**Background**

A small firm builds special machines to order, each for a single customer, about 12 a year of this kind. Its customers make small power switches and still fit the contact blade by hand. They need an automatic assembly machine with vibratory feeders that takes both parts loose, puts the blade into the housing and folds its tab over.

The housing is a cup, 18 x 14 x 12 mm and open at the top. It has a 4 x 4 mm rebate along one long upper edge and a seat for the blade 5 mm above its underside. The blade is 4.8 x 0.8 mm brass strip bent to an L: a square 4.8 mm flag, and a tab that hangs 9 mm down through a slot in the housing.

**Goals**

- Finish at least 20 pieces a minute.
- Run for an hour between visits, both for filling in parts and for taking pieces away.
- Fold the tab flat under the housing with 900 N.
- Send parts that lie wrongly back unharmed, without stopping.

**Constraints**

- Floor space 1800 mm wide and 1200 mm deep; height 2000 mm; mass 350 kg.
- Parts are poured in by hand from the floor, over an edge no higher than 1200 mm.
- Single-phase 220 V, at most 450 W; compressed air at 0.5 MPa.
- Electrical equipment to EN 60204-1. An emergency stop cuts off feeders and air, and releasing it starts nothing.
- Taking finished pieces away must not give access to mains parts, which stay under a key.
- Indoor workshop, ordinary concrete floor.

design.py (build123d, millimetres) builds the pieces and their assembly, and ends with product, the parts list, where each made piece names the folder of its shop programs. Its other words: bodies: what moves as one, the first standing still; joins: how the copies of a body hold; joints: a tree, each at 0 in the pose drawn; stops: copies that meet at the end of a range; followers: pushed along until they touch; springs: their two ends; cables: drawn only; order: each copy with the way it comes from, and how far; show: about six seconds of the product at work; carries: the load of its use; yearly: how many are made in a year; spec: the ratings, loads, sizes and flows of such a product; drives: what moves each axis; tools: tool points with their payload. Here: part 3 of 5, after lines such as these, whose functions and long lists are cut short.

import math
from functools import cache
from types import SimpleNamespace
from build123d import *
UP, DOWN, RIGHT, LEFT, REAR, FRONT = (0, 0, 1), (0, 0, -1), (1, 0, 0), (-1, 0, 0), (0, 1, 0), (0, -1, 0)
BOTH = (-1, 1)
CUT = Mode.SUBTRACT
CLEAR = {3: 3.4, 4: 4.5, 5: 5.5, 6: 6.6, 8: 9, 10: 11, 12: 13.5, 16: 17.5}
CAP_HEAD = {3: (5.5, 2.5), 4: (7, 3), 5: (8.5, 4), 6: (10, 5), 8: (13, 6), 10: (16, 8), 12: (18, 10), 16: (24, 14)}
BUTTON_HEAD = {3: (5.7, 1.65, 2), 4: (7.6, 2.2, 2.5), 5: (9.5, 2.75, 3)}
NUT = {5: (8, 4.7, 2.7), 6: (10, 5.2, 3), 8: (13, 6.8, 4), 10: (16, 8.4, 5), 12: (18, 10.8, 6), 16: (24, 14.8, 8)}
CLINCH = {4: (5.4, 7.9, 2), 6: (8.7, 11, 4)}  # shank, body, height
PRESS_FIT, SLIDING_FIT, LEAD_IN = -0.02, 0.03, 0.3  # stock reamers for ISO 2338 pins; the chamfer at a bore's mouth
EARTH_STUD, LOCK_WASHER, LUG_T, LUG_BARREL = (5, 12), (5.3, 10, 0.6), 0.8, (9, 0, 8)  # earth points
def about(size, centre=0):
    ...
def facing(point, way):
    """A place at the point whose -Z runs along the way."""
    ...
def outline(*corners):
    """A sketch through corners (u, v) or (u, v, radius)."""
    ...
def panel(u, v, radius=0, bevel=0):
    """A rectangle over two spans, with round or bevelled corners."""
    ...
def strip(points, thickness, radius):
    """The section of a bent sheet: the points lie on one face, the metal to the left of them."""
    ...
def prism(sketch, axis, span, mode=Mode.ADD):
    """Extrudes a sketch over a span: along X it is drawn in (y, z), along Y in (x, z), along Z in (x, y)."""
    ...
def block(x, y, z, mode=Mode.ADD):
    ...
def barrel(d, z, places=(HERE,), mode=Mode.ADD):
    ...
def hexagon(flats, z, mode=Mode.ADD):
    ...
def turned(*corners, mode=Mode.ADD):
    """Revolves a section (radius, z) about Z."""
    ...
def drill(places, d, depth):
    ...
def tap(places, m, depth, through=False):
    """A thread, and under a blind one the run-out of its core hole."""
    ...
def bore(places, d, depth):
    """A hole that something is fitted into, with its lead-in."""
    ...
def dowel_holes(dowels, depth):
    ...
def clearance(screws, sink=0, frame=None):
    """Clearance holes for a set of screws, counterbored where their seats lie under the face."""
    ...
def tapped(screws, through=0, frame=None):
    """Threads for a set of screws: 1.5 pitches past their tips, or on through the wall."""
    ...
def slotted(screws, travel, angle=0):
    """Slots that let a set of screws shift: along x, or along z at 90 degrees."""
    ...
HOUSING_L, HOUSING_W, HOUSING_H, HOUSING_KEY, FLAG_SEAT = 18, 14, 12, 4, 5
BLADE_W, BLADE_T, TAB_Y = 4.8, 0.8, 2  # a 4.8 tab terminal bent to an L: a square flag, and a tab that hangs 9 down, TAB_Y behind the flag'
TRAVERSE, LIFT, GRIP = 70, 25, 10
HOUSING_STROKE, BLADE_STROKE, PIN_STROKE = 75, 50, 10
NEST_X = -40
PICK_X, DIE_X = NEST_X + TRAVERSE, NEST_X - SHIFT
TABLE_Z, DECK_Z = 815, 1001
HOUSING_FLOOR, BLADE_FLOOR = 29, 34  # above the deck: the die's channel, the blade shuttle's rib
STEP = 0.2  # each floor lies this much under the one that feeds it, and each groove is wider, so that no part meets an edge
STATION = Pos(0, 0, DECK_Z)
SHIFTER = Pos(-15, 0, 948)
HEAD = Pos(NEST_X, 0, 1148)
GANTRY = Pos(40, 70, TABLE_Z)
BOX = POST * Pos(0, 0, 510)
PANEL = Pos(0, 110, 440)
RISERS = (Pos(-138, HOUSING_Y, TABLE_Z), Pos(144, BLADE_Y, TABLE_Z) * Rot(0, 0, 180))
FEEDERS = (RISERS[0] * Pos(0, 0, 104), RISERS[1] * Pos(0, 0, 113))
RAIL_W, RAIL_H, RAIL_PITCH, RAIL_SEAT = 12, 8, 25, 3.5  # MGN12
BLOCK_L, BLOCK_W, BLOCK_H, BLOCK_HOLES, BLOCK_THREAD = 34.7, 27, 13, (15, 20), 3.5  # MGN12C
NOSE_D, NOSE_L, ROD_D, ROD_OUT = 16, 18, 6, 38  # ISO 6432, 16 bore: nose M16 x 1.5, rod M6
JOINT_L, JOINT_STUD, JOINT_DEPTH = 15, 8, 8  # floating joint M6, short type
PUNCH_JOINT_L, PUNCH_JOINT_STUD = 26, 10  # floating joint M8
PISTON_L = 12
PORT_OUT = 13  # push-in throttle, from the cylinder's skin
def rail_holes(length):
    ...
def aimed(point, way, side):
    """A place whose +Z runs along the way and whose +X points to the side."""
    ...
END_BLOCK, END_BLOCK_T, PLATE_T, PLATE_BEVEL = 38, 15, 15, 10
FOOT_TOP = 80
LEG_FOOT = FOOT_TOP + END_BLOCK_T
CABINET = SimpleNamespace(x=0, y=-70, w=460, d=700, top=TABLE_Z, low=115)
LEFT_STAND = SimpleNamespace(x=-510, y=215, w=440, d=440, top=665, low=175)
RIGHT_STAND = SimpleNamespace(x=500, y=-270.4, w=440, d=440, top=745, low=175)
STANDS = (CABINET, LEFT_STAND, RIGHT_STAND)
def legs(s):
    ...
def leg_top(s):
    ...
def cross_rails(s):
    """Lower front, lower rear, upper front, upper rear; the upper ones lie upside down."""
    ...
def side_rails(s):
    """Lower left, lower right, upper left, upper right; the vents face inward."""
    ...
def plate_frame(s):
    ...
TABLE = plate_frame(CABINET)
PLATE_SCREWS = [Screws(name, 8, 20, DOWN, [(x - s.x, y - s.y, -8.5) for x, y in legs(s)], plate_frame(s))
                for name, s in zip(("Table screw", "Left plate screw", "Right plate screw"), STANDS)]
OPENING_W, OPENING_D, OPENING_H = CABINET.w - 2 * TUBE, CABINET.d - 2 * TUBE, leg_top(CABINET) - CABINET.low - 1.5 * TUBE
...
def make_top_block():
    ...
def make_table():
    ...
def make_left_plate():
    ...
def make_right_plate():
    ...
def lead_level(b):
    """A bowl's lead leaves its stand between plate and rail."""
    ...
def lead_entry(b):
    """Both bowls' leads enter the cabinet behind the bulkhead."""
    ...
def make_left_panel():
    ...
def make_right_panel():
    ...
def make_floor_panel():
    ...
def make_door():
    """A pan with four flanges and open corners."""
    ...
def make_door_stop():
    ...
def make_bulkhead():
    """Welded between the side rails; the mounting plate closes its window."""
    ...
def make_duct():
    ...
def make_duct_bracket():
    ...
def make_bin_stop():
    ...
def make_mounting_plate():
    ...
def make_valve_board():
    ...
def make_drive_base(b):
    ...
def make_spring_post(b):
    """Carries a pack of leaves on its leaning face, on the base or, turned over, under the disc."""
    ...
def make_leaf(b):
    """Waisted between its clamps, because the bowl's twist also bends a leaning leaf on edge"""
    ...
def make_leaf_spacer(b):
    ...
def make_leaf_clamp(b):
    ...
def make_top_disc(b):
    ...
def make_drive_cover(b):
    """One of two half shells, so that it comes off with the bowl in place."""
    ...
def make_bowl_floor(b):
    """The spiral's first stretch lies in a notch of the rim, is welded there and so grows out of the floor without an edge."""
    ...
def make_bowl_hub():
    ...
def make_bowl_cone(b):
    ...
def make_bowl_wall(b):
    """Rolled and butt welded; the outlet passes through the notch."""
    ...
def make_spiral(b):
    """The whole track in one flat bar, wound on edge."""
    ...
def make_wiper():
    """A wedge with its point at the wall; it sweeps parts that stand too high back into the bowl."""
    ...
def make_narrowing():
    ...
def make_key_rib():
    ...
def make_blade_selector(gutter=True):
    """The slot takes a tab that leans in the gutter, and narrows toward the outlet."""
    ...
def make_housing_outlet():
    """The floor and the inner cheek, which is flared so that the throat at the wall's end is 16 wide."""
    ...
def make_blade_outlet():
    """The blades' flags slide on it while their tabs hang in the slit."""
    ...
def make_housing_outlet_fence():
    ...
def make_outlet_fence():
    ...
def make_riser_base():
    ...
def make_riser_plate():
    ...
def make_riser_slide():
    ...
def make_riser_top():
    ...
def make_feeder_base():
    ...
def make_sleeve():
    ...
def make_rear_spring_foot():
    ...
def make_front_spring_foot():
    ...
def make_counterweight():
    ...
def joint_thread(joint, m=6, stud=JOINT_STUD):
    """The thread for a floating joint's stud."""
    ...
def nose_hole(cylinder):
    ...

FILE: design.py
def make_die_cap():
    """Closes the punch's slot and carries the hold-down between two cheeks, which also keep fingers from the punch's head."""
    left, right = CHANNEL_X
    cheek = 2 * DIE_X - right
    with BuildPart() as part:
        prism(outline((left, -CHANNEL_HALF), (LIP_END, -CHANNEL_HALF), (LIP_END, CHANNEL_HALF, 3.2), (right, CHANNEL_HALF), (right, CAP_CHEEK_END),
                      (cheek, CAP_CHEEK_END), (cheek, CAP_WEB_END, 3.2), (left, CAP_WEB_END)), "Z", (HOUSING_FLOOR, DIE_CAP_TOP))
        block(CHANNEL_X, about(2 * CHANNEL_HALF), (HOUSING_FLOOR, CHANNEL_TOP), CUT)
        block(about(ROCKER_SLOT, DIE_X), (0, CAP_CHEEK_END), (ROCKER_SLOT_FLOOR, DIE_CAP_TOP), CUT)
        prism(panel(about(ROCKER_SLOT, DIE_X), (CAP_WEB_END, CAP_CHEEK_END + 10), 3.2), "Z", (HOUSING_FLOOR, DIE_CAP_TOP), CUT)
        barrel(ROCKER_SPRING_D + 0.5, (0, ROCKER_SPRING_L), [ROCKER_SPRING], CUT)
        bore([ROCKER * facing((right - DIE_X, 0, 0), LEFT)], ROCKER_PIN[0] + PRESS_FIT, right - cheek)
        clearance(DIE_SCREWS)
    return part.part


def make_hold_down():
    """About its pivot; the outline is that of the rocker on the flag, turned to where it rests."""
    _, y, z = ROCKER.position
    tip, flag, (under, top), (toe_y, toe_z) = -y - BLADE_W / 2, HOUSING_FLOOR + FLAG_SEAT + BLADE_T - z, ROCKER_ARM_Z, ROCKER_TOE
    tail, half = toe_y + ROCKER_TOE_R, PUNCH_W / 2 - PUNCH_PLAY
    raised = Rot(0, 0, -ROCKER_SWING)
    with BuildPart() as part:
        prism(raised * outline((tip, flag, 0.3), (tip + HOLD_FINGER_L, flag, 0.3), (tip + HOLD_FINGER_L, under, 2.2), (-10, under, 3.2), (-3.5, -4.5, 3), (1.5, -4.5, 3),
                               (5, toe_z - ROCKER_TOE_R, 2.2), (tail, toe_z - ROCKER_TOE_R, ROCKER_TOE_R), (tail, under + 1, 2), (1, top, 10), (tip, top, 2)),
              "X", about(2 * half))
        for i in BOTH:
            prism(raised * panel((tip - 1, CHANNEL_HALF - y), (flag - 1, top + 1)), "X", sorted((i * HOLD_FINGER_W / 2, i * half)), CUT)
        drill([facing((half, 0, 0), LEFT)], ROCKER_BORE, 2 * half)
        barrel(ROCKER_SPRING_D + 0.5, (0, ROCKER_SPRING_L), [ROCKER.inverse() * ROCKER_SPRING], CUT)
    return part.part


def make_hold_down_spring():
    return coil_spring(ROCKER_SPRING_D, ROCKER_SPRING_WIRE, ROCKER_SPRING_L)


def make_punch():
    """Its nose passes one blade's thickness under the housing and folds the tab flat; its head rises at 45 degrees under the hold-down's toe."""
    (nose, tail), top = PUNCH_Y, ROCKER.position.Z + ROCKER_TOE[1] - ROCKER_TOE_R
    low, high, fold = HOUSING_FLOOR - PUNCH_W + PUNCH_PLAY, HOUSING_FLOOR - PUNCH_PLAY, HOUSING_FLOOR - BLADE_T - 0.1
    toe = (ROCKER * Rot(-ROCKER_SWING, 0, 0) * Pos(0, *ROCKER_TOE)).position
    ramp = round(toe.Y - toe.Z + ROCKER_TOE_R * math.sqrt(2), 2)
    with BuildPart() as part:
        prism(outline((nose, fold - 5), (nose + 6, low), (tail, low), (tail, top), (ramp + top, top, 0.5), (ramp + high, high, 3.2), (PUNCH_NOSE + 3, high),
                      (PUNCH_NOSE, fold, 3.2), (nose, fold, 1)), "X", about(PUNCH_W - 2 * PUNCH_PLAY, DIE_X))
        joint_thread(PUNCH_JOINT, PUNCH_AIR.end, PUNCH_JOINT_STUD)
    return part.part


def make_die_plate():
    with BuildPart() as part:
        prism(panel(DIE_PLATE_X, DIE_PLATE_Z, bevel=2), "Y", DIE_PLATE_Y)
        drill([PUNCH_CYLINDER * Pos(0, 0, 20)], PUNCH_AIR.rod + 3, 20)
        clearance(PUNCH_CYLINDER_SCREWS, 7)
        tapped(DIE_PLATE_SCREWS)
    return part.part


def make_die_bracket():
    with BuildPart() as part:
        block(DIE_PLATE_X, DIE_BACK_Y, (DIE_BACK_FOOT, DIE_SHELF_Z[0]))
        slotted(DIE_BRACKET_SCREWS, 4)
    return part.part


def make_die_shelf():
    with BuildPart() as part:
        block(DIE_PLATE_X, (DIE_BACK_Y[0], DIE_SHELF_END), DIE_SHELF_Z)
        clearance(DIE_PLATE_SCREWS)
    return part.part


def make_die_rib():
    root, top = DIE_BACK_Y[1], DIE_SHELF_Z[0]
    with BuildPart() as part:
        prism(outline((root, top), (root, DIE_BACK_FOOT), (root + 10, DIE_BACK_FOOT), (DIE_SHELF_END, top - 18), (DIE_SHELF_END, top)), "X", about(DIE_RIB_T, DIE_X))
    return part.part


# ================================================================ Made pieces: shifter
def make_shift_carriage():
    with BuildPart() as part:
        block(about(SHIFT_PLATE_W), SHIFT_PLATE_Y, SHIFT_PLATE_Z)
        clearance(SHIFT_PLATE_SCREWS, 7)
        tapped(COMB_RAIL_SCREWS, 8)
        tapped(LIFT_FOOT_SCREWS)
        joint_thread(SHIFT_JOINT)
    return part.part


def make_shift_bracket():
    with BuildPart() as part:
        block(SHIFT_BRACKET_X, SHIFT_BRACKET_Y, SHIFT_BRACKET_Z)
        nose_hole(SHIFT_CYLINDER)
        tapped(SHIFT_BRACKET_SCREWS)
    return part.part


def make_comb_foot():
    with BuildPart() as part:
        block(about(SHIFT_PLATE_W), LIFT_FOOT_Y, LIFT_FOOT_Z)
        drill([COMB_CYLINDER * Pos(0, 0, 12)], COMB_AIR.rod + 3, 12)
        clearance(COMB_CYLINDER_SCREWS, 5)
        clearance(LIFT_FOOT_SCREWS)
    return part.part


def make_comb_slide():
    with BuildPart() as part:
        block(about(SHIFT_PLATE_W), COMB_SLIDE_Y, COMB_SLIDE_Z)
        clearance(COMB_SLIDE_SCREWS, 4)
        tapped(COMB_SCREWS, 4)
        joint_thread(COMB_JOINT)
    return part.part

def make_comb():
    """A finger rises behind each housing: in the nest, at the die, and at the channel's end."""
    right = NEST_X + HOUSING_L / 2 + FINGER_GAP + FINGER_W - SHIFTER.position.X
    left = right - (FINGERS - 1) * FINGER_PITCH - FINGER_W
    half, (low, high) = SHIFT_PLATE_W / 2, (COMB_SLIDE_Z[1] - 16, COMB_SLIDE_Z[1])
    y, knee = (COMB_SLIDE_Y[0] - COMB_T, COMB_SLIDE_Y[0]), COMB_TOP - FINGER_POINT[1]
    with BuildPart() as part:
        prism(outline((half, low, 2), (half, high, 2), (right, high, 4), (right, knee), (left, knee), (left, COMB_TOP - 24, 4), (-half, low, 4)), "Y", y)
        for k in range(FINGERS - 1):
            prism(panel(about(FINGER_PITCH - FINGER_W, right - FINGER_W / 2 - (k + 0.5) * FINGER_PITCH), about(2 * FINGER_H, COMB_TOP), 2.2), "Y", y, CUT)
        for k in range(FINGERS):
            a, b = about(FINGER_W, right - FINGER_W / 2 - k * FINGER_PITCH)
            prism(outline((a, knee), (b, knee), (b - FINGER_POINT[0], COMB_TOP, 0.5), (a + FINGER_POINT[0], COMB_TOP, 0.5)), "Y", y)
        clearance(COMB_SCREWS)
    return part.part


# ================================================================ Made pieces: gantry, head and gripper
def make_gantry_base():
    x, y, thickness = GANTRY_BASE
    with BuildPart() as part:
        prism(panel(x, y, bevel=5), "Z", (0, thickness))
        drill([GANTRY.inverse() * Pos(*HOSE_HOLES[1][:2], TABLE_Z + thickness)], HOSE_HOLES[1][2], thickness)
        clearance(GANTRY_SCREWS, 7)
        clearance(UPRIGHT_SCREWS, 9, GANTRY)
        dowel_holes(GANTRY_DOWELS, thickness)
    return part.part


def make_upright():
    foot, top = GANTRY_BASE[2], HEAD_Z + BACK_H / 2
    wide, slim = UPRIGHT_DEPTH
    with BuildPart() as part:
        prism(outline((0, foot), (wide, foot), (wide, UPRIGHT_KNEE - 40), (slim, UPRIGHT_KNEE, 12), (slim, top), (0, top)), "X", about(UPRIGHT_T))
        tapped(UPRIGHT_SCREWS)
        clearance(MOUNT_SCREWS, frame=UPRIGHTS[0])
        tap([facing((0, wide if z < UPRIGHT_KNEE else slim, z), FRONT) for z in TIE_HOLES], 4, 8)  # for cable clips
    return part.part


def make_mount_plate():
    with BuildPart() as part:
        block(about(UPRIGHT_SPAN), (0, MOUNT_T), about(BACK_H, HEAD_Z))
        slotted(BACK_SCREWS, 10)
        tapped(MOUNT_SCREWS)
    return part.part


def make_back_plate():
    with BuildPart() as part:
        block(BACK_X, BACK_Y, about(BACK_H))
        tapped(TRAVERSE_RAIL_SCREWS, 8)
        tapped(BACK_SCREWS, 6, HEAD)
        tapped(CAP_SCREWS)
        tap([facing((BACK_CLIP_AT[0], BACK_Y[1], BACK_CLIP_AT[1]), FRONT)], 5, BACK_Y[1] - BACK_Y[0], through=True)
        clearance(LEFT_END_SCREWS, 6)
        clearance(RIGHT_END_SCREWS, 6)
    return part.part


def make_cap_strip():
    (left, right), low = CAP_X, BACK_H / 2
    with BuildPart() as part:
        prism(outline((left, low), (right, low), (right, low + CAP_T - 3), (right - 3, low + CAP_T), (left + 3, low + CAP_T), (left, low + CAP_T - 3)), "Y", CAP_Y)
        clearance(CAP_SCREWS, 6)
    return part.part


def end_plate(x, screws, damper):
    prism(panel(END_Y, END_Z, bevel=2), "X", x)
    drill([damper], 8, 40)  # M8 x 1
    tapped(screws)


def make_left_end_plate():
    with BuildPart() as part:
        end_plate((BACK_X[0], BACK_X[0] + END_T), LEFT_END_SCREWS, TRAVERSE_DAMPERS[0])
    return part.part


def make_right_end_plate():
    with BuildPart() as part:
        end_plate((BACK_X[1] - END_T, BACK_X[1]), RIGHT_END_SCREWS, TRAVERSE_DAMPERS[1])
        nose_hole(TRAVERSE_CYLINDER)
    return part.part


def make_carriage():
    with BuildPart() as part:
        block(about(CARRIAGE_W), CARRIAGE_Y, CARRIAGE_Z)
        prism(panel((JOINT_NOTCH[0], CARRIAGE_W), about(JOINT_NOTCH[1] + 4), 3.2), "Y", CARRIAGE_Y, CUT)
        clearance(CARRIAGE_SCREWS, 7)
        tapped(LIFT_RAIL_SCREWS, 8)
        tapped(TOP_SCREWS)
        joint_thread(TRAVERSE_JOINT)
    return part.part


def make_top_plate():
    with BuildPart() as part:
        prism(panel(about(CARRIAGE_W), TOP_Y, bevel=5), "Z", TOP_Z)
        drill([LIFT_CYLINDER * Pos(0, 0, 12)], 17, 12)
        clearance(LIFT_CYLINDER_SCREWS, 6)
        clearance(TOP_SCREWS, 5)
    return part.part


def make_lift_slide():
    stem, wing, (low, top) = SLIDE_W / 2, CARRIAGE_W / 2, SLIDE_Z
    with BuildPart() as part:
        prism(outline((-stem, low), (stem, low), (stem, WING_Z, 3.2), (wing, WING_Z), (wing, top), (-wing, top), (-wing, WING_Z), (-stem, WING_Z, 3.2)), "Y", SLIDE_Y)
        clearance(SLIDE_SCREWS, 6)
        tapped(GRIP_CYLINDER_SCREWS, 5)
        tapped(GRIPPER_SCREWS, frame=HEAD)
        joint_thread(LIFT_JOINT)
    return part.part


def make_gripper_cap():
    """A spacer between the slide and the gripper's body."""
    with BuildPart() as part:
        block(about(SLIDE_W), (-SLIDE_Y[0], SLIDE_Y[1]), (GRIPPER_Z[1], GRIPPER_CAP_TOP))
        drill([Pos(0, 0, GRIPPER_CAP_TOP)], 9, 10)
        clearance(GRIPPER_SCREWS)
    return part.part


def make_gripper_body():
    side = JAW_T / 2 + JAW_PLAY
    with BuildPart() as part:
        block(about(SLIDE_W), (-side, SLIDE_Y[1]), GRIPPER_Z)
        block(about(POCKET_W), (-side, side), GRIPPER_Z, CUT)
        drill(PINS, PIN_SEAT, 30)
        clearance(GRIPPER_SCREWS, 25)
        tapped(GRIPPER_COVER_SCREWS)
    return part.part


def make_gripper_cover():
    with BuildPart() as part:
        block(about(SLIDE_W), (-SLIDE_Y[0], -JAW_T / 2 - JAW_PLAY), GRIPPER_Z)
        drill(PINS, PIVOT_BORE, 5)
        with BuildSketch() as slot:
            with Locations(OIL_SLOT_AT):
                SlotOverall(*OIL_SLOT)
        prism(slot.sketch, "Y", (-SLIDE_Y[0], 0), CUT)
        clearance(GRIPPER_COVER_SCREWS)
    return part.part


def cone_section():
    """Radius and height, from the top down."""
    low, top = CONE_Z
    return [(round(CONE_R + (top - CONE_KNEE) * math.tan(math.radians(CONE_ANGLE)), 2), top), (CONE_R, CONE_KNEE), (CONE_R, low)]


def make_jaw(step=True):
    """A lever: the cone pushes its nose outward, and its tip meets the blade's edge 0.5 before the end of its swing."""
    (inner, outer), tip = LEVER_X, JAW_OPEN + JAW_TIP_T
    nose = CONE_R + 0.02 - NOSE_R * (1 / math.sin(math.radians(65)) - 1)
    rise = (inner - nose) * math.tan(math.radians(65))
    with BuildPart() as part:
        prism(outline((inner, NOSE_Z + rise), (nose, NOSE_Z, NOSE_R), (inner, NOSE_Z - rise, 2.2), (inner, -17), (8.5, -22, 2.2), (8.5, -36, 2.2),
                      (JAW_OPEN - JAW_SHOULDER, -42.5), (JAW_OPEN - JAW_SHOULDER, JAW_TIP),
                      (tip, JAW_TIP, 0.5), (tip, -41, 2.2), (13, -37, 2), (13, -22, 2.2), (17, -18, 1), (17, -13, 1), (outer, -13, 2.2),
                      (outer - 0.5, NOSE_Z + rise, 2)), "Y", about(JAW_T))
        if step:
            block((0, JAW_OPEN), about(JAW_T), (JAW_TIP, JAW_SHOULDER_Z), CUT)
        drill(PINS[1:], PIVOT_BORE, 20)
        drill([facing((inner, 0, SPRING_Z), RIGHT)], SPRING_D + 0.5, SPRING_SEAT)
    return part.part


def make_grip_cone():
    low, top = CONE_Z
    with BuildPart() as part:
        turned((0, low), *cone_section()[::-1], (0, top))
        tap([Pos(0, 0, top)], 3, top - GRIP_ROD_END + 1)
    return part.part


def coil_spring(d, wire, length):
    with BuildPart() as part:
        barrel(d, (0, length))
        barrel(d - 2 * wire, (0, length), mode=CUT)
    return part.part


def make_jaw_spring():
    return coil_spring(SPRING_D, SPRING_WIRE, SPRING_L)


# ================================================================ Made pieces: chute, post and operator box
def make_chute_side():
    half, (low, top) = CHUTE_W / 2, CHUTE_Z
    with BuildPart() as part:
        prism(outline((-half, low), (half, low), (half, CHUTE_KNEE, 2), CHUTE_LIP, (CHUTE_MOUTH, CHUTE_LIP[1], 1), (CHUTE_MOUTH, top), (CHUTE_BEVEL - half, top, 3),
                      (-half, top - CHUTE_BEVEL, 3)), "Y", about(SHEET))
    return part.part


def make_chute_hood():
    half, (low, top) = CHUTE_W / 2, CHUTE_Z
    with BuildPart() as part:
        prism(strip([(CHUTE_MOUTH, top), (CHUTE_BEVEL - half, top), (-half, top - CHUTE_BEVEL), (-half, low)], SHEET, BEND_R), "Y", about(CHUTE_D))
    return part.part


def make_chute_lip():
    with BuildPart() as part:
        prism(strip([(CHUTE_W / 2, CHUTE_Z[0]), (CHUTE_W / 2, CHUTE_KNEE), CHUTE_LIP], SHEET, BEND_R), "Y", about(CHUTE_D))
    return part.part


def make_chute_foot():
    x, y, thickness = CHUTE_FOOT
    with BuildPart() as part:
        prism(panel(x, y, 1), "Z", (0, thickness))
        clearance(CHUTE_SCREWS)
    return part.part


def make_post():
    with BuildPart() as part:
        barrel(POST_D, (FLANGE_T, POST_H - FLANGE_T))
        barrel(POST_D - 2 * POST_WALL, (0, POST_H), mode=CUT)
    return part.part


def make_post_flange():
    with BuildPart() as part:
        barrel(FLANGE_D, (0, FLANGE_T))
        barrel(POST_BORE, (0, FLANGE_T), mode=CUT)
        clearance(POST_SCREWS)
    return part.part


def make_box_shell():
    """Top, front and bottom in one sheet, with two returns for the back cover."""
    y, z = BOX_D / 2, BOX_H / 2
    with BuildPart() as part:
        prism(strip([(y, z - BOX_RETURN), (y, z), (-y, z), (-y, -z), (y, -z), (y, BOX_RETURN - z)], SHEET, BEND_R), "X", about(BOX_W - 2 * BOX_END_T))
        prism(panel(about(SCREEN_CUTOUT[0], SCREEN_AT[0]), about(SCREEN_CUTOUT[1], SCREEN_AT[1]), 1), "Y", (-y, SHEET - y), CUT)
        drill(BUTTONS, BUTTON_HOLE, SHEET)
        drill([facing((0, 0, -z), UP)], POST_BORE, SHEET)
        drill(BOX_SCREWS.places, CLINCH[6][0], BOX_SCREWS.length)
        drill(BACK_COVER_SCREWS.places, CLINCH[4][0], BACK_COVER_SCREWS.length)
    return part.part


def box_end():
    prism(panel(about(BOX_D), about(BOX_H), SHEET + BEND_R), "X", about(BOX_END_T))


def make_left_box_end():
    with BuildPart() as part:
        box_end()
    return part.part


def make_right_box_end():
    with BuildPart() as part:
        box_end()
        drill([facing((BOX_END_T, 0, LAMP_LEAD_Z), LEFT)], GROMMET_HOLE, 2 * BOX_END_T)
    return part.part


def make_back_cover():
    y = (BOX_D / 2, BOX_D / 2 + SHEET)
    with BuildPart() as part:
        prism(panel(about(BOX_W), about(BOX_H), 3), "Y", y)
        drill([facing((PORT_AT[0], y[1], PORT_AT[1]), FRONT)], PORT_D, SHEET)
        clearance(BACK_COVER_SCREWS)
    return part.part


def make_lamp_bracket():
    root = BOX_W / 2 - LAMP_X
    with BuildPart() as part:
        prism(outline((root, -20), (20, -20, 12), (20, 20, 12), (root, 20)), "Z", (0, LAMP_BRACKET_T))
        barrel(POLE_D + 0.5, (0, LAMP_BRACKET_T), mode=CUT)
    return part.part


# ================================================================ Bought parts
@cache
def make_screw(head, m, length):
    with BuildPart() as part:
        if head == "ISO4762":
            d, key = CAP_HEAD[m]
            top = m
            turned((0, -length), (m / 2, -length), (m / 2, 0), (d / 2, 0), (d / 2, 0.9 * m), (0.45 * d, m), (0, m))
        else:
            d, top, key = BUTTON_HEAD[m]
            turned((0, -length), (m / 2, -length), (m / 2, 0), (d / 2, 0), (d / 2, 0.15 * top), (0.38 * d, 0.7 * top), (0.22 * d, top), (0, top))
        hexagon(key * (1 if head == "ISO4762" else 0.99), (0.45 * top, top), CUT)
    return part.part


@cache
def hex_nut(m, flats, height):
    with BuildPart() as part:
        hexagon(flats, (0, height))
        barrel(m, (0, height), mode=CUT)
    return part.part


def make_nut(m):
    return hex_nut(m, *NUT[m][:2])


def make_thin_nut(m):
    return hex_nut(m, NUT[m][0], NUT[m][2])


@cache
def make_washer(hole, d, thickness):
    with BuildPart() as part:
        barrel(d, (0, thickness))
        barrel(hole, (0, thickness), mode=CUT)
    return part.part


@cache
def make_pin(d, z):
    with BuildPart() as part:
        barrel(d, z)
    return part.part


@cache
def make_dowel(d, length):
    with BuildPart() as part:
        barrel(d, (0, length))
        chamfer(part.edges().filter_by(GeomType.CIRCLE), d / 10)
    return part.part


def make_earth_lug():
    x, _, top = LUG_BARREL
    with BuildPart() as part:
        barrel(LOCK_WASHER[1], (0, LUG_T))
        block((0, x), about(4), (0, LUG_T))
        barrel(4, (0, top), [Pos(x, 0, 0)])
        barrel(LOCK_WASHER[0], (0, LUG_T), mode=CUT)
    return part.part


@cache
def make_clinch_nut(m):
    shank, d, height = CLINCH[m]
    with BuildPart() as part:
        turned((m / 2, -0.9), (shank / 2, -0.9), (shank / 2, 0), (d / 2, 0), (d / 2, height), (m / 2, height))
    return part.part


def make_levelling_foot():
    with BuildPart() as part:
        turned((0, 0), (40, 0), (40, 4), (38.5, 5), (40, 6), (40, 11), (30, 14), (8, 15), (8, 130), (0, 130))
        hexagon(NUT[16][0] + 2, (14, 30))
    return part.part


def make_pivot_screw():
    with BuildPart() as part:
        turned((0, -PIVOT_THREAD), (2.5, -PIVOT_THREAD), (2.5, 0), (PIVOT_D / 2, 0), (PIVOT_D / 2, PIVOT_SHOULDER), (5, PIVOT_SHOULDER), (5, PIVOT_SHOULDER + 4.5),
               (0, PIVOT_SHOULDER + 4.5))
        hexagon(3, (PIVOT_SHOULDER + 2, PIVOT_SHOULDER + 4.5), CUT)
    return part.part


def make_latch():
    face, inside = DOOR_Y[0], DOOR_Y[0] + DOOR_T
    with BuildPart() as part:
        prism(panel(about(LATCH_W, LATCH_X), about(LATCH_H), 1), "Y", (face, LATCH_BACK))
        prism(panel(about(LATCH_W + 6, LATCH_X), about(2 * LATCH_EARS + 12), 4), "Y", (inside, inside + 8))
        prism(panel(about(14, LATCH_X), (-26, -14), 2), "Y", (face, face + 6), CUT)
        drill([facing((LATCH_X, face, 18), REAR)], 12, 0.5)  # the lock's barrel
        block(about(1.5, LATCH_X), (face, face + 8), about(7, 18), CUT)
        drill([facing((LATCH_X, LATCH_BACK, 0), FRONT)], 8.1, 20)
        tapped(LATCH_SCREWS, 4)
    return part.part


def make_latch_cam():
    with BuildPart() as part:
        prism(panel((-OPENING_W / 2 - 14, LATCH_X + 9), about(18), 6), "Y", (LATCH_BACK + 0.1, LATCH_BACK + 3.1))
        barrel(8, (-19, 1), [facing((LATCH_X, LATCH_BACK, 0), FRONT)])
    return part.part


@cache
def make_gland():
    with BuildPart() as part:
        turned((4, -8), (8, -8), (8, 0), (7.6, 3.5), (7.6, 5.5), (10.6, 5.5), (10.6, 20), (7.6, 25), (4, 25))
        hexagon(19, (0, 3.5))
        barrel(8, (-8, 25), mode=CUT)
    return part.part


@cache
def make_inlet():
    with BuildPart() as part:
        barrel(16, (-INLET_L, 0))
        hexagon(20, (0, 7))
        barrel(11, (-4, 7), mode=CUT)
    return part.part


@cache
def make_grommet(hole, wall, opening):
    with BuildPart() as part:
        turned((opening / 2, 1.5), (hole / 2 + 2, 1.5), (hole / 2 + 2, 0), (hole / 2, 0), (hole / 2, -wall), (hole / 2 + 0.8, -wall), (hole / 2 - 0.5, -wall - 2),
               (opening / 2, -wall - 2))
    return part.part


def make_rubber_mount(b):
    d, height, _ = b.mount
    with BuildPart() as part:
        barrel(d, (-height, 0))
        barrel(8, (0, 12))
        barrel(8, (-height, 9 - height), mode=CUT)
    return part.part


def make_bowl_magnet():
    """An E core with its coil on the middle leg, on a foot for four studs."""
    with BuildPart() as part:
        prism(panel(*[about(2 * v + 24) for v in MAGNET_STUDS[-1]], 6), "Z", (0, MAGNET_FOOT))
        block(about(96), about(50), (MAGNET_FOOT, MAGNET_H))
        for i in BOTH:
            block(about(16, i * 24), about(50), (MAGNET_H - 8, MAGNET_H), CUT)
        prism(panel(about(63), about(72), 8), "Z", (45, MAGNET_H - 8))
        drill([Pos(x, y, MAGNET_FOOT) for x, y in MAGNET_STUDS], CLEAR[12], MAGNET_FOOT)
    return part.part


def make_bowl_armature():
    with BuildPart() as part:
        prism(panel(about(136), about(50), 6), "Z", (-ARMATURE_FLANGE, 0))
        block(about(96), about(50), (-ARMATURE_H, -ARMATURE_FLANGE))
        drill([Pos(at.position.X, 0, 0) for at in LARGE.armature_screws.places], CLEAR[8], ARMATURE_FLANGE)
    return part.part


def make_feeder_coil():
    back = WEIGHT_POST[0][1]
    with BuildPart() as part:
        block((back, back + COIL_L), about(COIL_W), (COIL_Z[0] + 4, COIL_Z[1] - 4))
        prism(panel(about(COIL_W - 10), COIL_Z, 3), "X", (back + 8, back + COIL_L - 2))
        drill(COIL_SCREWS.places, 4, COIL_SCREWS.length + 2)
    return part.part


def make_feeder_keeper():
    with BuildPart() as part:
        block((KEEPER_X, KEEPER_X + KEEPER_T), about(COIL_W), (COIL_Z[0] + 2, CARRIER_Z[0]))
        drill(KEEPER_SCREWS.places, 4, KEEPER_SCREWS.length + 2)
    return part.part


def rail_section(play):
    half, top = RAIL_W / 2 + play, RAIL_H + play
    side = [(half, 0), (half, 4.2 + play), (half - 1, 5.2 + play), (half - 1, 5.8 - play), (half, 6.8 - play), (half, top)]
    return outline(*side, *[(-y, z) for y, z in side[::-1]])


@cache
def make_rail(length):
    holes = [Pos(x, 0, RAIL_SEAT) for x in rail_holes(length)]
    with BuildPart() as part:
        prism(rail_section(0), "X", about(length))
        drill(holes, 3.5, RAIL_SEAT)
        barrel(6, (0, RAIL_H), holes, CUT)
    return part.part


@cache
def make_rail_block():
    with BuildPart() as part:
        block(about(21.7), about(BLOCK_W), (3, BLOCK_H))
        block(about(BLOCK_L), about(BLOCK_W - 1), (3, BLOCK_H - 0.5))
        prism(rail_section(0.04), "X", about(BLOCK_L), CUT)
        drill([Pos(i * BLOCK_HOLES[0] / 2, j * BLOCK_HOLES[1] / 2, BLOCK_H) for i in BOTH for j in BOTH], 3, BLOCK_THREAD)
    return part.part


def round_ports(stroke):
    """Front and rear throttle of a round cylinder, and the lead of its reed switches: each looks along its hose."""
    return [aimed((10 + PORT_OUT, 0, z), RIGHT, UP) for z in (-8, -48 - stroke)] + [aimed((14, 0, -24), RIGHT, UP)]


@cache
def make_round_cylinder(stroke, adjustable):
    """16 bore, with its two throttles and two reed switches."""
    end = -55 - stroke
    tail = end - NOSE_L * adjustable
    with BuildPart() as part:
        turned((0, NOSE_L), (NOSE_D / 2, NOSE_L), (NOSE_D / 2, 0), (10, 0), (10, -16), (8.7, -16), (8.7, end + 14), (10.5, end + 14), (10.5, end), (0, end))
        if adjustable:
            barrel(NOSE_D, (tail, end))
        for z in (-24, end + 24):
            barrel(18.4, about(4, z))
            block((8, 14), about(6), about(12, z))
        barrel(8, (-PORT_OUT - 2, 0), round_ports(stroke)[:2])
        barrel(16, (-20 - stroke - PISTON_L, -20), mode=CUT)
        barrel(ROD_D + 0.1, (tail if adjustable else -21, NOSE_L), mode=CUT)
    return part.part


@cache
def make_round_rod(stroke, travel=0):
    """Drawn in; with a travel, it runs on through the rear cap to the adjuster that sets it."""
    back = -20 - stroke - PISTON_L
    with BuildPart() as part:
        barrel(ROD_D, (back, ROD_OUT))
        barrel(15.9, (back, back + PISTON_L))
        if travel:
            stop = -55 - stroke - NOSE_L - travel
            barrel(ROD_D, (stop - 30, back))
            barrel(16, (stop - 18, stop))
            hexagon(10, (stop - 24, stop - 18))
    return part.part


def compact_ports(air):
    x, length = air.size[0] / 2, air.size[2]
    boss = 7 * (air is PUNCH_AIR)
    return ([aimed((x + boss + (4 if boss else PORT_OUT), 0, z), RIGHT, UP) for z in (-9 - 9 * (air is LIFT_AIR), 8 - length)]
            + [aimed((x - 1, air.size[1] / 2 - 7, -length), DOWN, RIGHT)])


def make_compact_cylinder(air):
    """An extruded body with grooves for its reed switches."""
    w, d, length = air.size
    with BuildPart() as part:
        if air is PUNCH_AIR:  # a round tube with four lugs, ribs for the switches, a port boss, and its rear cap under a circlip
            barrel(air.bore + 7, (-length, 0))
            barrel(14, (-length, 0), [Pos(x, y, 0) for x, y in air.holes])
            with PolarLocations(air.bore / 2 + 3, 4, 45):
                Box(14, 12, length, align=(Align.CENTER, Align.CENTER, Align.MAX))
            for j in BOTH:
                block(about(w), about(5, j * d / 8), (-length, 0))
                block(about(5, j * w / 8), about(d), (-length, 0))
            block((0, w / 2 + 7), about(22), (-length, 0))
            barrel(air.bore - 8, (-length, 2 - length), mode=CUT)
            barrel(air.bore - 18, (-length, 2 - length))
        else:
            prism(panel(about(w), about(d), bevel=3), "Z", (-length, 0))
            for j in BOTH:
                block(about(3, -w / 2), about(3, j * d / 8), (-length, 0), CUT)
                block(about(3), about(3, j * d / 2), (-length, 0), CUT)
                block(about(3, w / 2), about(2, j * d / 4), (-length, 0), CUT)
        barrel(8, (-PORT_OUT - 1, 0), compact_ports(air)[:2])
        barrel(air.bore, (-14 - air.stroke - PISTON_L, -14), mode=CUT)
        barrel(air.rod + 0.1, (-length if air.adjuster else -15, 0), mode=CUT)
        drill([Pos(x, y, 0) for x, y in air.holes], air.m, 13)
    return part.part


def make_compact_rod(air):
    """In its place as drawn."""
    back = air.out - 14 - air.stroke - PISTON_L
    with BuildPart() as part:
        barrel(air.rod, (back, air.shoulder))
        barrel(air.end, (air.shoulder, air.shoulder + JOINT_DEPTH))
        barrel(air.bore - 0.1, (back, back + PISTON_L))
        if air.adjuster:
            rear = -air.size[2]
            barrel(air.rod, (rear - air.adjuster, back))
            barrel(19, (rear - 8, rear))
            barrel(22, (rear - 22, rear - 8))
            hexagon(19, (rear - air.adjuster + 3, rear - 22))
    return part.part


GRIP_PORT, GRIP_LEAD = (aimed((GRIP_BODY[0] / 2 + out, 0, z), RIGHT, UP) for out, z in ((10, 33), (0, 18)))


def make_grip_cylinder():
    w, d, length = GRIP_BODY
    with BuildPart() as part:
        prism(panel(about(w), about(d), bevel=1), "Z", (0, length))
        for i in BOTH:
            block(about(2, i * 4.5), about(3, -d / 2), (0, length), CUT)
        barrel(7, (-11, 0), [GRIP_PORT])
        barrel(10, (10, 10 + GRIP + PISTON_L), mode=CUT)
        barrel(4.1, (0, 11), mode=CUT)
        clearance(GRIP_CYLINDER_SCREWS, frame=HEAD * GRIP_CYLINDER)
    return part.part


def make_grip_rod():
    with BuildPart() as part:
        barrel(3, (GRIP_ROD_END - GRIPPER_CAP_TOP, 0))
        barrel(4, (CONE_Z[1] - GRIPPER_CAP_TOP, 10 + GRIP))
        barrel(9.9, (10 + GRIP, 10 + GRIP + PISTON_L))
    return part.part


PIN_BODY_L = 29


def make_pin_cylinder():
    with BuildPart() as part:
        barrel(10, (-22, 0))
        hexagon(8, (-PIN_BODY_L + 3, -22))
        barrel(5, (-PIN_BODY_L, -22))
        barrel(6, (-8 - PIN_STROKE, -4), mode=CUT)
        barrel(3.1, (-5, 0), mode=CUT)
    return part.part


def make_stop_pin():
    """The cylinder's rod itself presses on the second blade's flag."""
    with BuildPart() as part:
        barrel(3, (-4 - PIN_STROKE, PIN_ARM_Z[0] - BLADE_FLOOR - STEP - BLADE_T - PIN_STROKE + PIN_PRESS))
        barrel(5.9, (-8 - PIN_STROKE, -4 - PIN_STROKE))
    return part.part


@cache
def make_floating_joint(m=6, d=13, length=JOINT_L, stud=JOINT_STUD):
    flats, neck = NUT[m][0], length - 5
    with BuildPart() as part:
        turned((0, -stud), (m / 2, -stud), (m / 2, 0), (flats / 2, 0), (flats / 2, 2), (d / 2, 2), (d / 2, neck), (0, neck))
        hexagon(flats, (neck, length))
        barrel(m, (length - JOINT_DEPTH - 1, length), mode=CUT)
    return part.part


@cache
def make_damper(m, length):
    with BuildPart() as part:
        barrel(m, (6 - length, -10))
        barrel(m - 3, (-length, 6 - length))
        hexagon(m + 3, (-12, 0))
    return part.part


def make_fibre_head(m, reach):
    with BuildPart() as part:
        barrel(m, (-reach, 0))
        hexagon(m + 4, (0, 3))
        barrel(m + 2, (3, 11 if m > 4 else 5))
    return part.part


def make_screen_case():
    with BuildPart() as part:
        prism(panel(about(SCREEN_BEZEL[0]), about(SCREEN_BEZEL[1]), 8), "Z", (0, 6))
        prism(panel(about(SCREEN_CUTOUT[0] - 1), about(SCREEN_CUTOUT[1] - 1), 2), "Z", (-SCREEN_DEPTH, 0))
        prism(panel(about(SCREEN_GLASS[0]), about(SCREEN_GLASS[1]), 3), "Z", (3, 6), CUT)
    return part.part


def make_screen_glass():
    with BuildPart() as part:
        prism(panel(about(SCREEN_GLASS[0]), about(SCREEN_GLASS[1]), 3), "Z", (3, 5))
    return part.part


def make_screen_clip():
    """A frame behind the panel that draws the bezel tight."""
    with BuildPart() as part:
        prism(panel(about(SCREEN_CUTOUT[0] + 8), about(SCREEN_CUTOUT[1] + 8), 4), "Z", (-SHEET - 8, -SHEET))
        prism(panel(about(SCREEN_CUTOUT[0] - 1), about(SCREEN_CUTOUT[1] - 1), 2), "Z", (-SHEET - 8, -SHEET), CUT)
    return part.part


@cache
def make_button(mushroom):
    head = [(9, 9), (9, 16), (20, 16), (20, 22, 3), (12, 27, 8), (0, 28)] if mushroom else [(11.5, 9), (11.5, 7), (10.5, 7), (10.5, 11, 1), (0, 11.5)]
    with BuildPart() as part:
        turned((0, -BUTTON_DEPTH), (9.5, -BUTTON_DEPTH), (9.5, -14), (11, -14), (11, 0), (15, 0), (15, 7), (13, 9), *head)
    return part.part


def make_tower_lamp():
    r, low = LAMP_D / 2, POLE_Z[1]
    seams = [p for z in (6, 60, 119, 130) for p in ((r, low + z - 0.6), (r - 0.8, low + z), (r, low + z + 0.6))]
    with BuildPart() as part:
        turned((9, POLE_Z[0]), (POLE_D / 2, POLE_Z[0]), (POLE_D / 2, low), (r - 3, low), (r, low + 3), *seams, (r, low + LAMP_H, 19), (0, low + LAMP_H), (0, low + 5),
               (9, low + 5))
    return part.part


def make_din_rail():
    with BuildPart() as part:
        prism(outline((0, -13.5), (DIN_H - 1, -13.5), (DIN_H - 1, -DIN_W / 2), (DIN_H, -DIN_W / 2), (DIN_H, -12.5), (1, -12.5), (1, 12.5), (DIN_H, 12.5),
                      (DIN_H, DIN_W / 2), (DIN_H - 1, DIN_W / 2), (DIN_H - 1, 13.5), (0, 13.5)), "X", about(DIN_L))
        drill([facing((at.position.X, 1, 0), FRONT) for at in DIN_SCREWS.places[:2]], CLEAR[4], 1)
    return part.part


def gear_at(name, shift=0):
    row, x = GEAR[name][:2]
    return PANEL * Pos(x + shift, 0, DIN_ROWS[row])


def make_gear(name):
    """A housing that clips on the top-hat rail, stepped at the terminals above and below."""
    width, height, depth = GEAR[name][2:]
    half, step, back = height / 2, min(12, height / 5), DIN_H - 3
    with BuildPart() as part:
        prism(outline((back, -half), (0.7 * depth, -half), (0.7 * depth, step - half), (depth, step - half), (depth, half - step), (0.7 * depth, half - step),
                      (0.7 * depth, half), (back, half)), "X", about(width))
        if height < DIN_W + 10:
            block(about(width), (back, DIN_H + 4), about(DIN_W + 6))
        block(about(width), (0, DIN_H), about(DIN_W - 1.2), CUT)
        block(about(width), (DIN_H - 1, DIN_H), about(DIN_W), CUT)
    return part.part


def valve_port(valve, port):
    return aimed(((valve - (VALVES - 1) / 2) * VALVE_PITCH, 6 + port * 16, 60), UP, RIGHT)


def make_manifold():
    with BuildPart() as part:
        block(about(216), about(30), (0, EAR_T))
        block(about(190), (-20, 40), (0, 24))
        with GridLocations(VALVE_PITCH, 0, VALVES, 1):
            block(about(17), (-18, 42), (24, 51))
            block(about(15), (-SOLENOID_END, -18), (26, 56))
        barrel(10, (-10, 0), [valve_port(valve, port) for valve in range(VALVES) for port in (0, 1)])
        drill([Pos(x, y, EAR_T) for x, y in MANIFOLD_EARS], CLEAR[4], EAR_T)
    return part.part

def make_air_unit():
    """Shut-off, filter regulator with gauge, pressure switch and soft-start dump valve in one row."""
    with BuildPart() as part:
        block(about(100), (-20, 60), (0, EAR_T))
        block(about(110), about(40), (EAR_T, 50))
        barrel(36, (-90, 0), [facing((0, -20, 28), REAR) * Pos(0, 0, 90)])
        barrel(28, (0, 40), [facing((0, 20, 28), FRONT)])
        barrel(36, (50, 64))
        block((-54, -26), (20, 42), (12, 44))
        drill([Pos(x, y, EAR_T) for x, y in AIR_UNIT_EARS], CLEAR[4], EAR_T)
    return part.part


@cache
def make_controller():
    with BuildPart() as part:
        block(about(40), about(140), (0, EAR_T))
        prism(panel(about(60), about(CONTROLLER_H), 3), "Z", (0, 70))
        barrel(18, (70, 80), [Pos(0, 15, 0)])
        drill([Pos(x, y, EAR_T) for x, y in CONTROLLER_EARS], CLEAR[4], EAR_T)
    return part.part


def make_bin():
    with BuildPart() as part:
        prism(panel(about(BIN[0]), about(BIN[1]), 12), "Z", (0, BIN[2]))
        prism(panel(about(BIN[0] - 4), about(BIN[1] - 4), 10), "Z", (2, BIN[2]), CUT)
    return part.part


# ================================================================ Assembly
def rod_out(cylinder, joint):
    """Places a round cylinder's rod so that its end stands in the floating joint."""
    return cylinder * Pos(0, 0, (cylinder.position - joint.position).length - ROD_OUT - JOINT_L + JOINT_DEPTH)


ROUND_DRIVES = [(HEAD * TRAVERSE_CYLINDER, HEAD * TRAVERSE_JOINT, END_T), (STATION * HOUSING_CYLINDER, STATION * HOUSING_JOINT, BRACKET_Y[1] - BRACKET_Y[0]),
                (STATION * BLADE_CYLINDER, STATION * BLADE_JOINT, BRACKET_Y[1] - BRACKET_Y[0]),
                (SHIFTER * SHIFT_CYLINDER, SHIFTER * SHIFT_JOINT, SHIFT_BRACKET_X[1] - SHIFT_BRACKET_X[0])]
JOINTS = [joint for _, joint, _ in ROUND_DRIVES] + [HEAD * LIFT_JOINT, SHIFTER * COMB_JOINT]
SHUTTLE_DAMPERS = [at * aimed((0, SHUTTLE_REAR - at.position.Y, STOP_AXIS_Z), FRONT, RIGHT) for at in STOP_BLOCKS]
INLET_PLACES = [facing((x, y, FLOOR_Z), UP) for x, y in INLETS]
GLANDS = [facing((i * (SIDE_PANEL_X - SHEET / 2), lead_entry(b), lead_level(b)), (i, 0, 0)) for i, b in zip(BOTH, BOWLS)]
GLAND_WALLS = (FLOOR_T, FLOOR_T, SHEET, SHEET)
LAMP = BOX * Pos(LAMP_X, 0, 0)
# Earth points: six studs (mounting plate, doors, frame), then six screws (linear feeders, bowl drives and their stands)
STUD_POINTS = [(PANEL * PANEL_EARTH, PANEL_T), *[(door * DOOR_EARTH, DOOR_T) for door in DOORS], *[(at, SHEET) for at in FRAME_EARTHS]]
EARTH_POINTS = [at for at, _ in STUD_POINTS] + [at * FEEDER_EARTH for at in FEEDERS] + [b.frame * at for b in BOWLS for at in b.earths]
EARTH_LUGS = [at * Pos(0, 0, LOCK_WASHER[2]) for at in EARTH_POINTS]
ALL_LEGS = [(x, y, s) for s in STANDS for x, y in legs(s)]


def magnet_nuts(b):
    """On each stud one locks it in the base, and two set the magnet's gap and clamp its foot."""
    return [b.frame * Pos(at.position.X, at.position.Y, z) for z in (b.base - RECESS_DEPTH, b.magnet_z - NUT[12][1], b.magnet_z + MAGNET_FOOT) for at in b.studs]


def table_bush(hole, over=0):
    x, y, d = hole
    return Pos(x, y, TABLE_Z + over) * make_grommet(d, PLATE_T + over, d - 2 * BUSH_WALL)


def placed(places, piece):
    return [at * piece for at in places]


if __name__ == "__main__":
    assembly = Compound(children=[
        *placed([Pos(x, y, LEG_FOOT) for x, y in legs(CABINET)], make_cabinet_leg()),  # Cabinet leg
        *placed([Pos(x, y, LEG_FOOT) for x, y in legs(LEFT_STAND)], make_left_leg()),  # Left leg
        *placed([Pos(x, y, LEG_FOOT) for x, y in legs(RIGHT_STAND)], make_right_leg()),  # Right leg
        *placed(cross_rails(CABINET), make_door_rail()),  # Door rail
        *placed(side_rails(CABINET), make_side_rail()),  # Side rail
        *placed([at for s in STANDS[1:] for at in cross_rails(s) + side_rails(s)], make_stand_rail()),  # Stand rail
        *placed([Pos(x, y, FOOT_TOP) for x, y, _ in ALL_LEGS], make_foot_block()),  # Foot block
        *placed([Pos(x, y, leg_top(s)) for x, y, s in ALL_LEGS], make_top_block()),  # Top block
        *placed([Pos(x, y, 0) for x, y, _ in ALL_LEGS], make_levelling_foot()),  # Levelling foot
        *placed([Pos(x, y, FOOT_TOP - NUT[16][1]) for x, y, _ in ALL_LEGS], make_nut(16)),  # Foot nut
        TABLE * make_table(),  # Table-1
        plate_frame(LEFT_STAND) * make_left_plate(),  # Left plate-1
        plate_frame(RIGHT_STAND) * make_right_plate(),  # Right plate-1
        *PLATE_SCREWS[0].copies(),  # Table screw
        *PLATE_SCREWS[1].copies(),  # Left plate screw
        *PLATE_SCREWS[2].copies(),  # Right plate screw
        Pos(-SIDE_PANEL_X, CABINET.y, OPENING_Z) * make_left_panel(),  # Left panel-1
        Pos(SIDE_PANEL_X, CABINET.y, OPENING_Z) * make_right_panel(),  # Right panel-1
        Pos(0, CABINET.y, FLOOR_Z) * make_floor_panel(),  # Floor panel-1
        *placed(DOORS, make_door()),  # Door
        *placed([door * Pos(-OPENING_W / 2, DOOR_Y[1], 120) for door in DOORS], make_door_stop()),  # Door stop
        *placed([at * Pos(0, 0, -RIVET_NUT[1]) for at in PIVOTS], make_washer(5, *RIVET_NUT)),  # Rivet nut
        *placed(PIVOTS, make_pivot_screw()),  # Door pivot, thread lock
        *placed(PIVOTS, make_washer(6.4, 12, DOOR_GAP)),  # Pivot washer
        *placed(DOORS, make_latch()),  # Latch
        *placed(DOORS, make_latch_cam()),  # Latch cam
        *LATCH_SCREWS.copies(),  # Latch screw
        INLET_PLACES[0] * make_inlet(),  # Mains inlet-1
        INLET_PLACES[1] * make_inlet(),  # Air inlet-1
        *placed(GLANDS + [b.frame * b.gland for b in BOWLS], make_gland()),  # Gland
        *placed([at * Pos(0, 0, -wall - 5) for at, wall in zip(INLET_PLACES + GLANDS, GLAND_WALLS)], hex_nut(16, 22, 5)),  # Gland nut
        BIN_AT * make_bin(),  # Parts bin-1
        *placed(BIN_STOPS, make_bin_stop()),  # Bin stop
        DUCT * make_duct(),  # Duct-1
        *placed(DUCT_BRACKETS, make_duct_bracket()),  # Duct bracket
        *DUCT_SCREWS.copies(),  # Duct screw
        Pos(DRAIN.X, DRAIN.Y, FLOOR_Z + FLOOR_T) * make_grommet(GROMMET_HOLE, FLOOR_T, 6),  # Drain grommet-1
        table_bush(HOSE_HOLES[0]),  # Front hose bush-1
        table_bush(HOSE_HOLES[1], GANTRY_BASE[2]),  # Rear hose bush-1
        *[table_bush(hole) for hole in LEAD_HOLES],  # Lead bush

        PANEL * make_bulkhead(),  # Bulkhead-1
        *placed([at * Pos(0, 0, -PANEL_T - BULKHEAD_T) * Rot(180, 0, 0) for at in PANEL_SCREWS.world], make_clinch_nut(6)),  # Bulkhead nut
        PANEL * make_mounting_plate(),  # Mounting plate-1
        *PANEL_SCREWS.copies(),  # Mounting plate screw
        *placed([at * Pos(0, 0, -wall) for at, wall in STUD_POINTS], make_pin(EARTH_STUD[0], (0, EARTH_STUD[1]))),  # Earth stud
        *placed(EARTH_POINTS, make_washer(*LOCK_WASHER)),  # Earth lock washer
        *placed(EARTH_LUGS, make_earth_lug()),  # Earth lug
        *placed([at * Pos(0, 0, LUG_T) for at in EARTH_LUGS[:len(STUD_POINTS)]], make_nut(EARTH_STUD[0])),  # Earth nut
        *placed([PANEL * facing((x, 0, z), FRONT) for x, z in PANEL_PORTS], make_grommet(PANEL_PORT_D, PANEL_T, 28)),  # Plate grommet
        *placed([PANEL * Pos(0, 0, z) for z in DIN_ROWS], make_din_rail()),  # Top-hat rail
        *DIN_SCREWS.copies(),  # Top-hat rail screw
        gear_at("Breaker") * make_gear("Breaker"),  # Breaker-1
        gear_at("Power supply") * make_gear("Power supply"),  # Power supply-1
        gear_at("Contactor") * make_gear("Contactor"),  # Contactor-1
        gear_at("Safety relay") * make_gear("Safety relay"),  # Safety relay-1
        gear_at("PLC") * make_gear("PLC"),  # PLC-1
        *placed([gear_at("Fibre amplifier", i * 10) for i in BOTH], make_gear("Fibre amplifier")),  # Fibre amplifier
        gear_at("Terminal strip") * make_gear("Terminal strip"),  # Terminal strip-1
        PANEL * MANIFOLD_AT * make_manifold(),  # Valve manifold-1
        PANEL * AIR_UNIT_AT * make_air_unit(),  # Air unit-1
        *placed([PANEL * at for at in CONTROLLERS], make_controller()),  # Feeder controller
        *GEAR_SCREWS.copies(),  # Gear screw
        *placed([PANEL * BOARD_AT * Pos(x, y, -PANEL_T) for x, y in BOARD_HOLES], make_washer(3, 4.2, STANDOFF_L)),  # Standoff
        PANEL * BOARD_AT * Pos(0, 0, STANDOFF_L - PANEL_T) * make_valve_board(),  # Valve board-1
        *BOARD_SCREWS.copies(),  # Board screw

        *placed([LARGE.frame * at for at in LARGE.mounts], make_rubber_mount(LARGE)),  # Large mount
        LARGE.frame * make_drive_base(LARGE),  # Large drive base-1
        *placed([LARGE.frame * at for at in LARGE.posts], make_spring_post(LARGE)),  # Large spring post
        *placed([LARGE.frame * at for at in LARGE.leaves], make_leaf(LARGE)),  # Large leaf
        *placed([LARGE.frame * at for at in LARGE.spacers], make_leaf_spacer(LARGE)),  # Large leaf spacer
        *placed([LARGE.frame * at for at in LARGE.clamps], make_leaf_clamp(LARGE)),  # Large leaf clamp
        *placed([LARGE.frame * at * Pos(0, 0, LARGE.stud_l - STUD_DEPTH) for at in LARGE.studs], make_pin(12, (-LARGE.stud_l, 0))),  # Large magnet stud
        *placed([LARGE.frame, LARGE.frame * Rot(0, 0, 180)], make_drive_cover(LARGE)),  # Large drive cover
        LARGE.bowl_frame * make_top_disc(LARGE),  # Large top disc-1
        LARGE.bowl_frame * make_bowl_floor(LARGE),  # Large bowl floor-1
        LARGE.bowl_frame * Pos(0, 0, BOWL_FLOOR + HUB_H + CONE_T) * Rot(180, 0, 0) * make_bowl_cone(LARGE),  # Large bowl cone-1
        LARGE.bowl_frame * make_bowl_wall(LARGE),  # Large bowl wall-1
        LARGE.bowl_frame * LARGE.spiral * make_spiral(LARGE),  # Large spiral-1
        LARGE.bowl_frame * Pos(0, 0, BOWL_FLOOR + HUB_H + CONE_T) * make_washer(*LARGE.washer),  # Large bowl washer-1
        *LARGE.mount_screws.copies(),  # Large mount screw, thread lock
        *LARGE.post_screws.copies(),  # Large post screw, thread lock
        *LARGE.leaf_bolts.copies(),  # Large leaf bolt, thread lock
        *LARGE.armature_screws.copies(),  # Large armature screw, thread lock
        *LARGE.cover_screws.copies(),  # Large cover screw, thread lock
        *LARGE.centre_bolt.copies(),  # Large bowl bolt, thread lock
        *LARGE.earth_screws.copies(),  # Large earth screw

        *placed([SMALL.frame * at for at in SMALL.mounts], make_rubber_mount(SMALL)),  # Small mount
        SMALL.frame * make_drive_base(SMALL),  # Small drive base-1
        *placed([SMALL.frame * at for at in SMALL.posts], make_spring_post(SMALL)),  # Small spring post
        *placed([SMALL.frame * at for at in SMALL.leaves], make_leaf(SMALL)),  # Small leaf
        *placed([SMALL.frame * at for at in SMALL.spacers], make_leaf_spacer(SMALL)),  # Small leaf spacer
        *placed([SMALL.frame * at for at in SMALL.clamps], make_leaf_clamp(SMALL)),  # Small leaf clamp
        *placed([SMALL.frame * at * Pos(0, 0, SMALL.stud_l - STUD_DEPTH) for at in SMALL.studs], make_pin(12, (-SMALL.stud_l, 0))),  # Small magnet stud
        *placed([SMALL.frame, SMALL.frame * Rot(0, 0, 180)], make_drive_cover(SMALL)),  # Small drive cover
        SMALL.bowl_frame * make_top_disc(SMALL),  # Small top disc-1
        SMALL.bowl_frame * make_bowl_floor(SMALL),  # Small bowl floor-1
        SMALL.bowl_frame * Pos(0, 0, BOWL_FLOOR + HUB_H + CONE_T) * Rot(180, 0, 0) * make_bowl_cone(SMALL),  # Small bowl cone-1
        SMALL.bowl_frame * make_bowl_wall(SMALL),  # Small bowl wall-1
        SMALL.bowl_frame * SMALL.spiral * make_spiral(SMALL),  # Small spiral-1
        SMALL.bowl_frame * Pos(0, 0, BOWL_FLOOR + HUB_H + CONE_T) * make_washer(*SMALL.washer),  # Small bowl washer-1
        *SMALL.mount_screws.copies(),  # Small mount screw, thread lock
        *SMALL.post_screws.copies(),  # Small post screw, thread lock
        *SMALL.leaf_bolts.copies(),  # Small leaf bolt, thread lock
        *SMALL.armature_screws.copies(),  # Small armature screw, thread lock
        *SMALL.cover_screws.copies(),  # Small cover screw, thread lock
        *SMALL.centre_bolt.copies(),  # Small bowl bolt, thread lock
        *SMALL.earth_screws.copies(),  # Small earth screw

        *placed([b.bowl_frame * Pos(0, 0, BOWL_FLOOR) for b in BOWLS], make_bowl_hub()),  # Bowl hub
        *placed([b.bowl_frame * b.wiper for b in BOWLS] + [SMALL.bowl_frame * OUTLET_WIPER], make_wiper()),  # Wiper
        LARGE.bowl_frame * LARGE.selector * make_narrowing(),  # Narrowing-1
        LARGE.bowl_frame * LARGE.selector * make_key_rib(),  # Key rib-1
        SMALL.bowl_frame * SMALL.selector * make_blade_selector(),  # Blade selector-1
        *placed([b.frame * Pos(0, 0, b.magnet_z) for b in BOWLS], make_bowl_magnet()),  # Bowl magnet
        *placed([b.frame * Pos(0, 0, b.top - b.disc) for b in BOWLS], make_bowl_armature()),  # Bowl armature
        *placed([at for b in BOWLS for at in magnet_nuts(b)], make_nut(12)),  # Gap nut
        LARGE.bowl_frame * HOUSING_OUTLET * make_housing_outlet(),  # Housing outlet-1
        LARGE.bowl_frame * HOUSING_OUTLET * make_housing_outlet_fence(),  # Housing outlet fence-1
        SMALL.bowl_frame * BLADE_OUTLET * make_blade_outlet(),  # Blade outlet-1
        SMALL.bowl_frame * BLADE_OUTLET * make_outlet_fence(),  # Outlet fence-1

        *placed(RISERS, make_riser_base()),  # Riser base
        *placed(RISERS, make_riser_plate()),  # Riser plate
        *placed(FEEDERS, make_riser_slide()),  # Riser slide
        *placed(FEEDERS, make_riser_top()),  # Riser top
        *placed(FEEDERS, make_feeder_base()),  # Feeder base
        *placed(SLEEVE_SCREWS.world, make_sleeve()),  # Sleeve
        *placed(FEEDERS, make_rear_spring_foot()),  # Rear spring foot
        *placed(FEEDERS, make_front_spring_foot()),  # Front spring foot
        *placed(FEEDERS, make_counterweight()),  # Counterweight
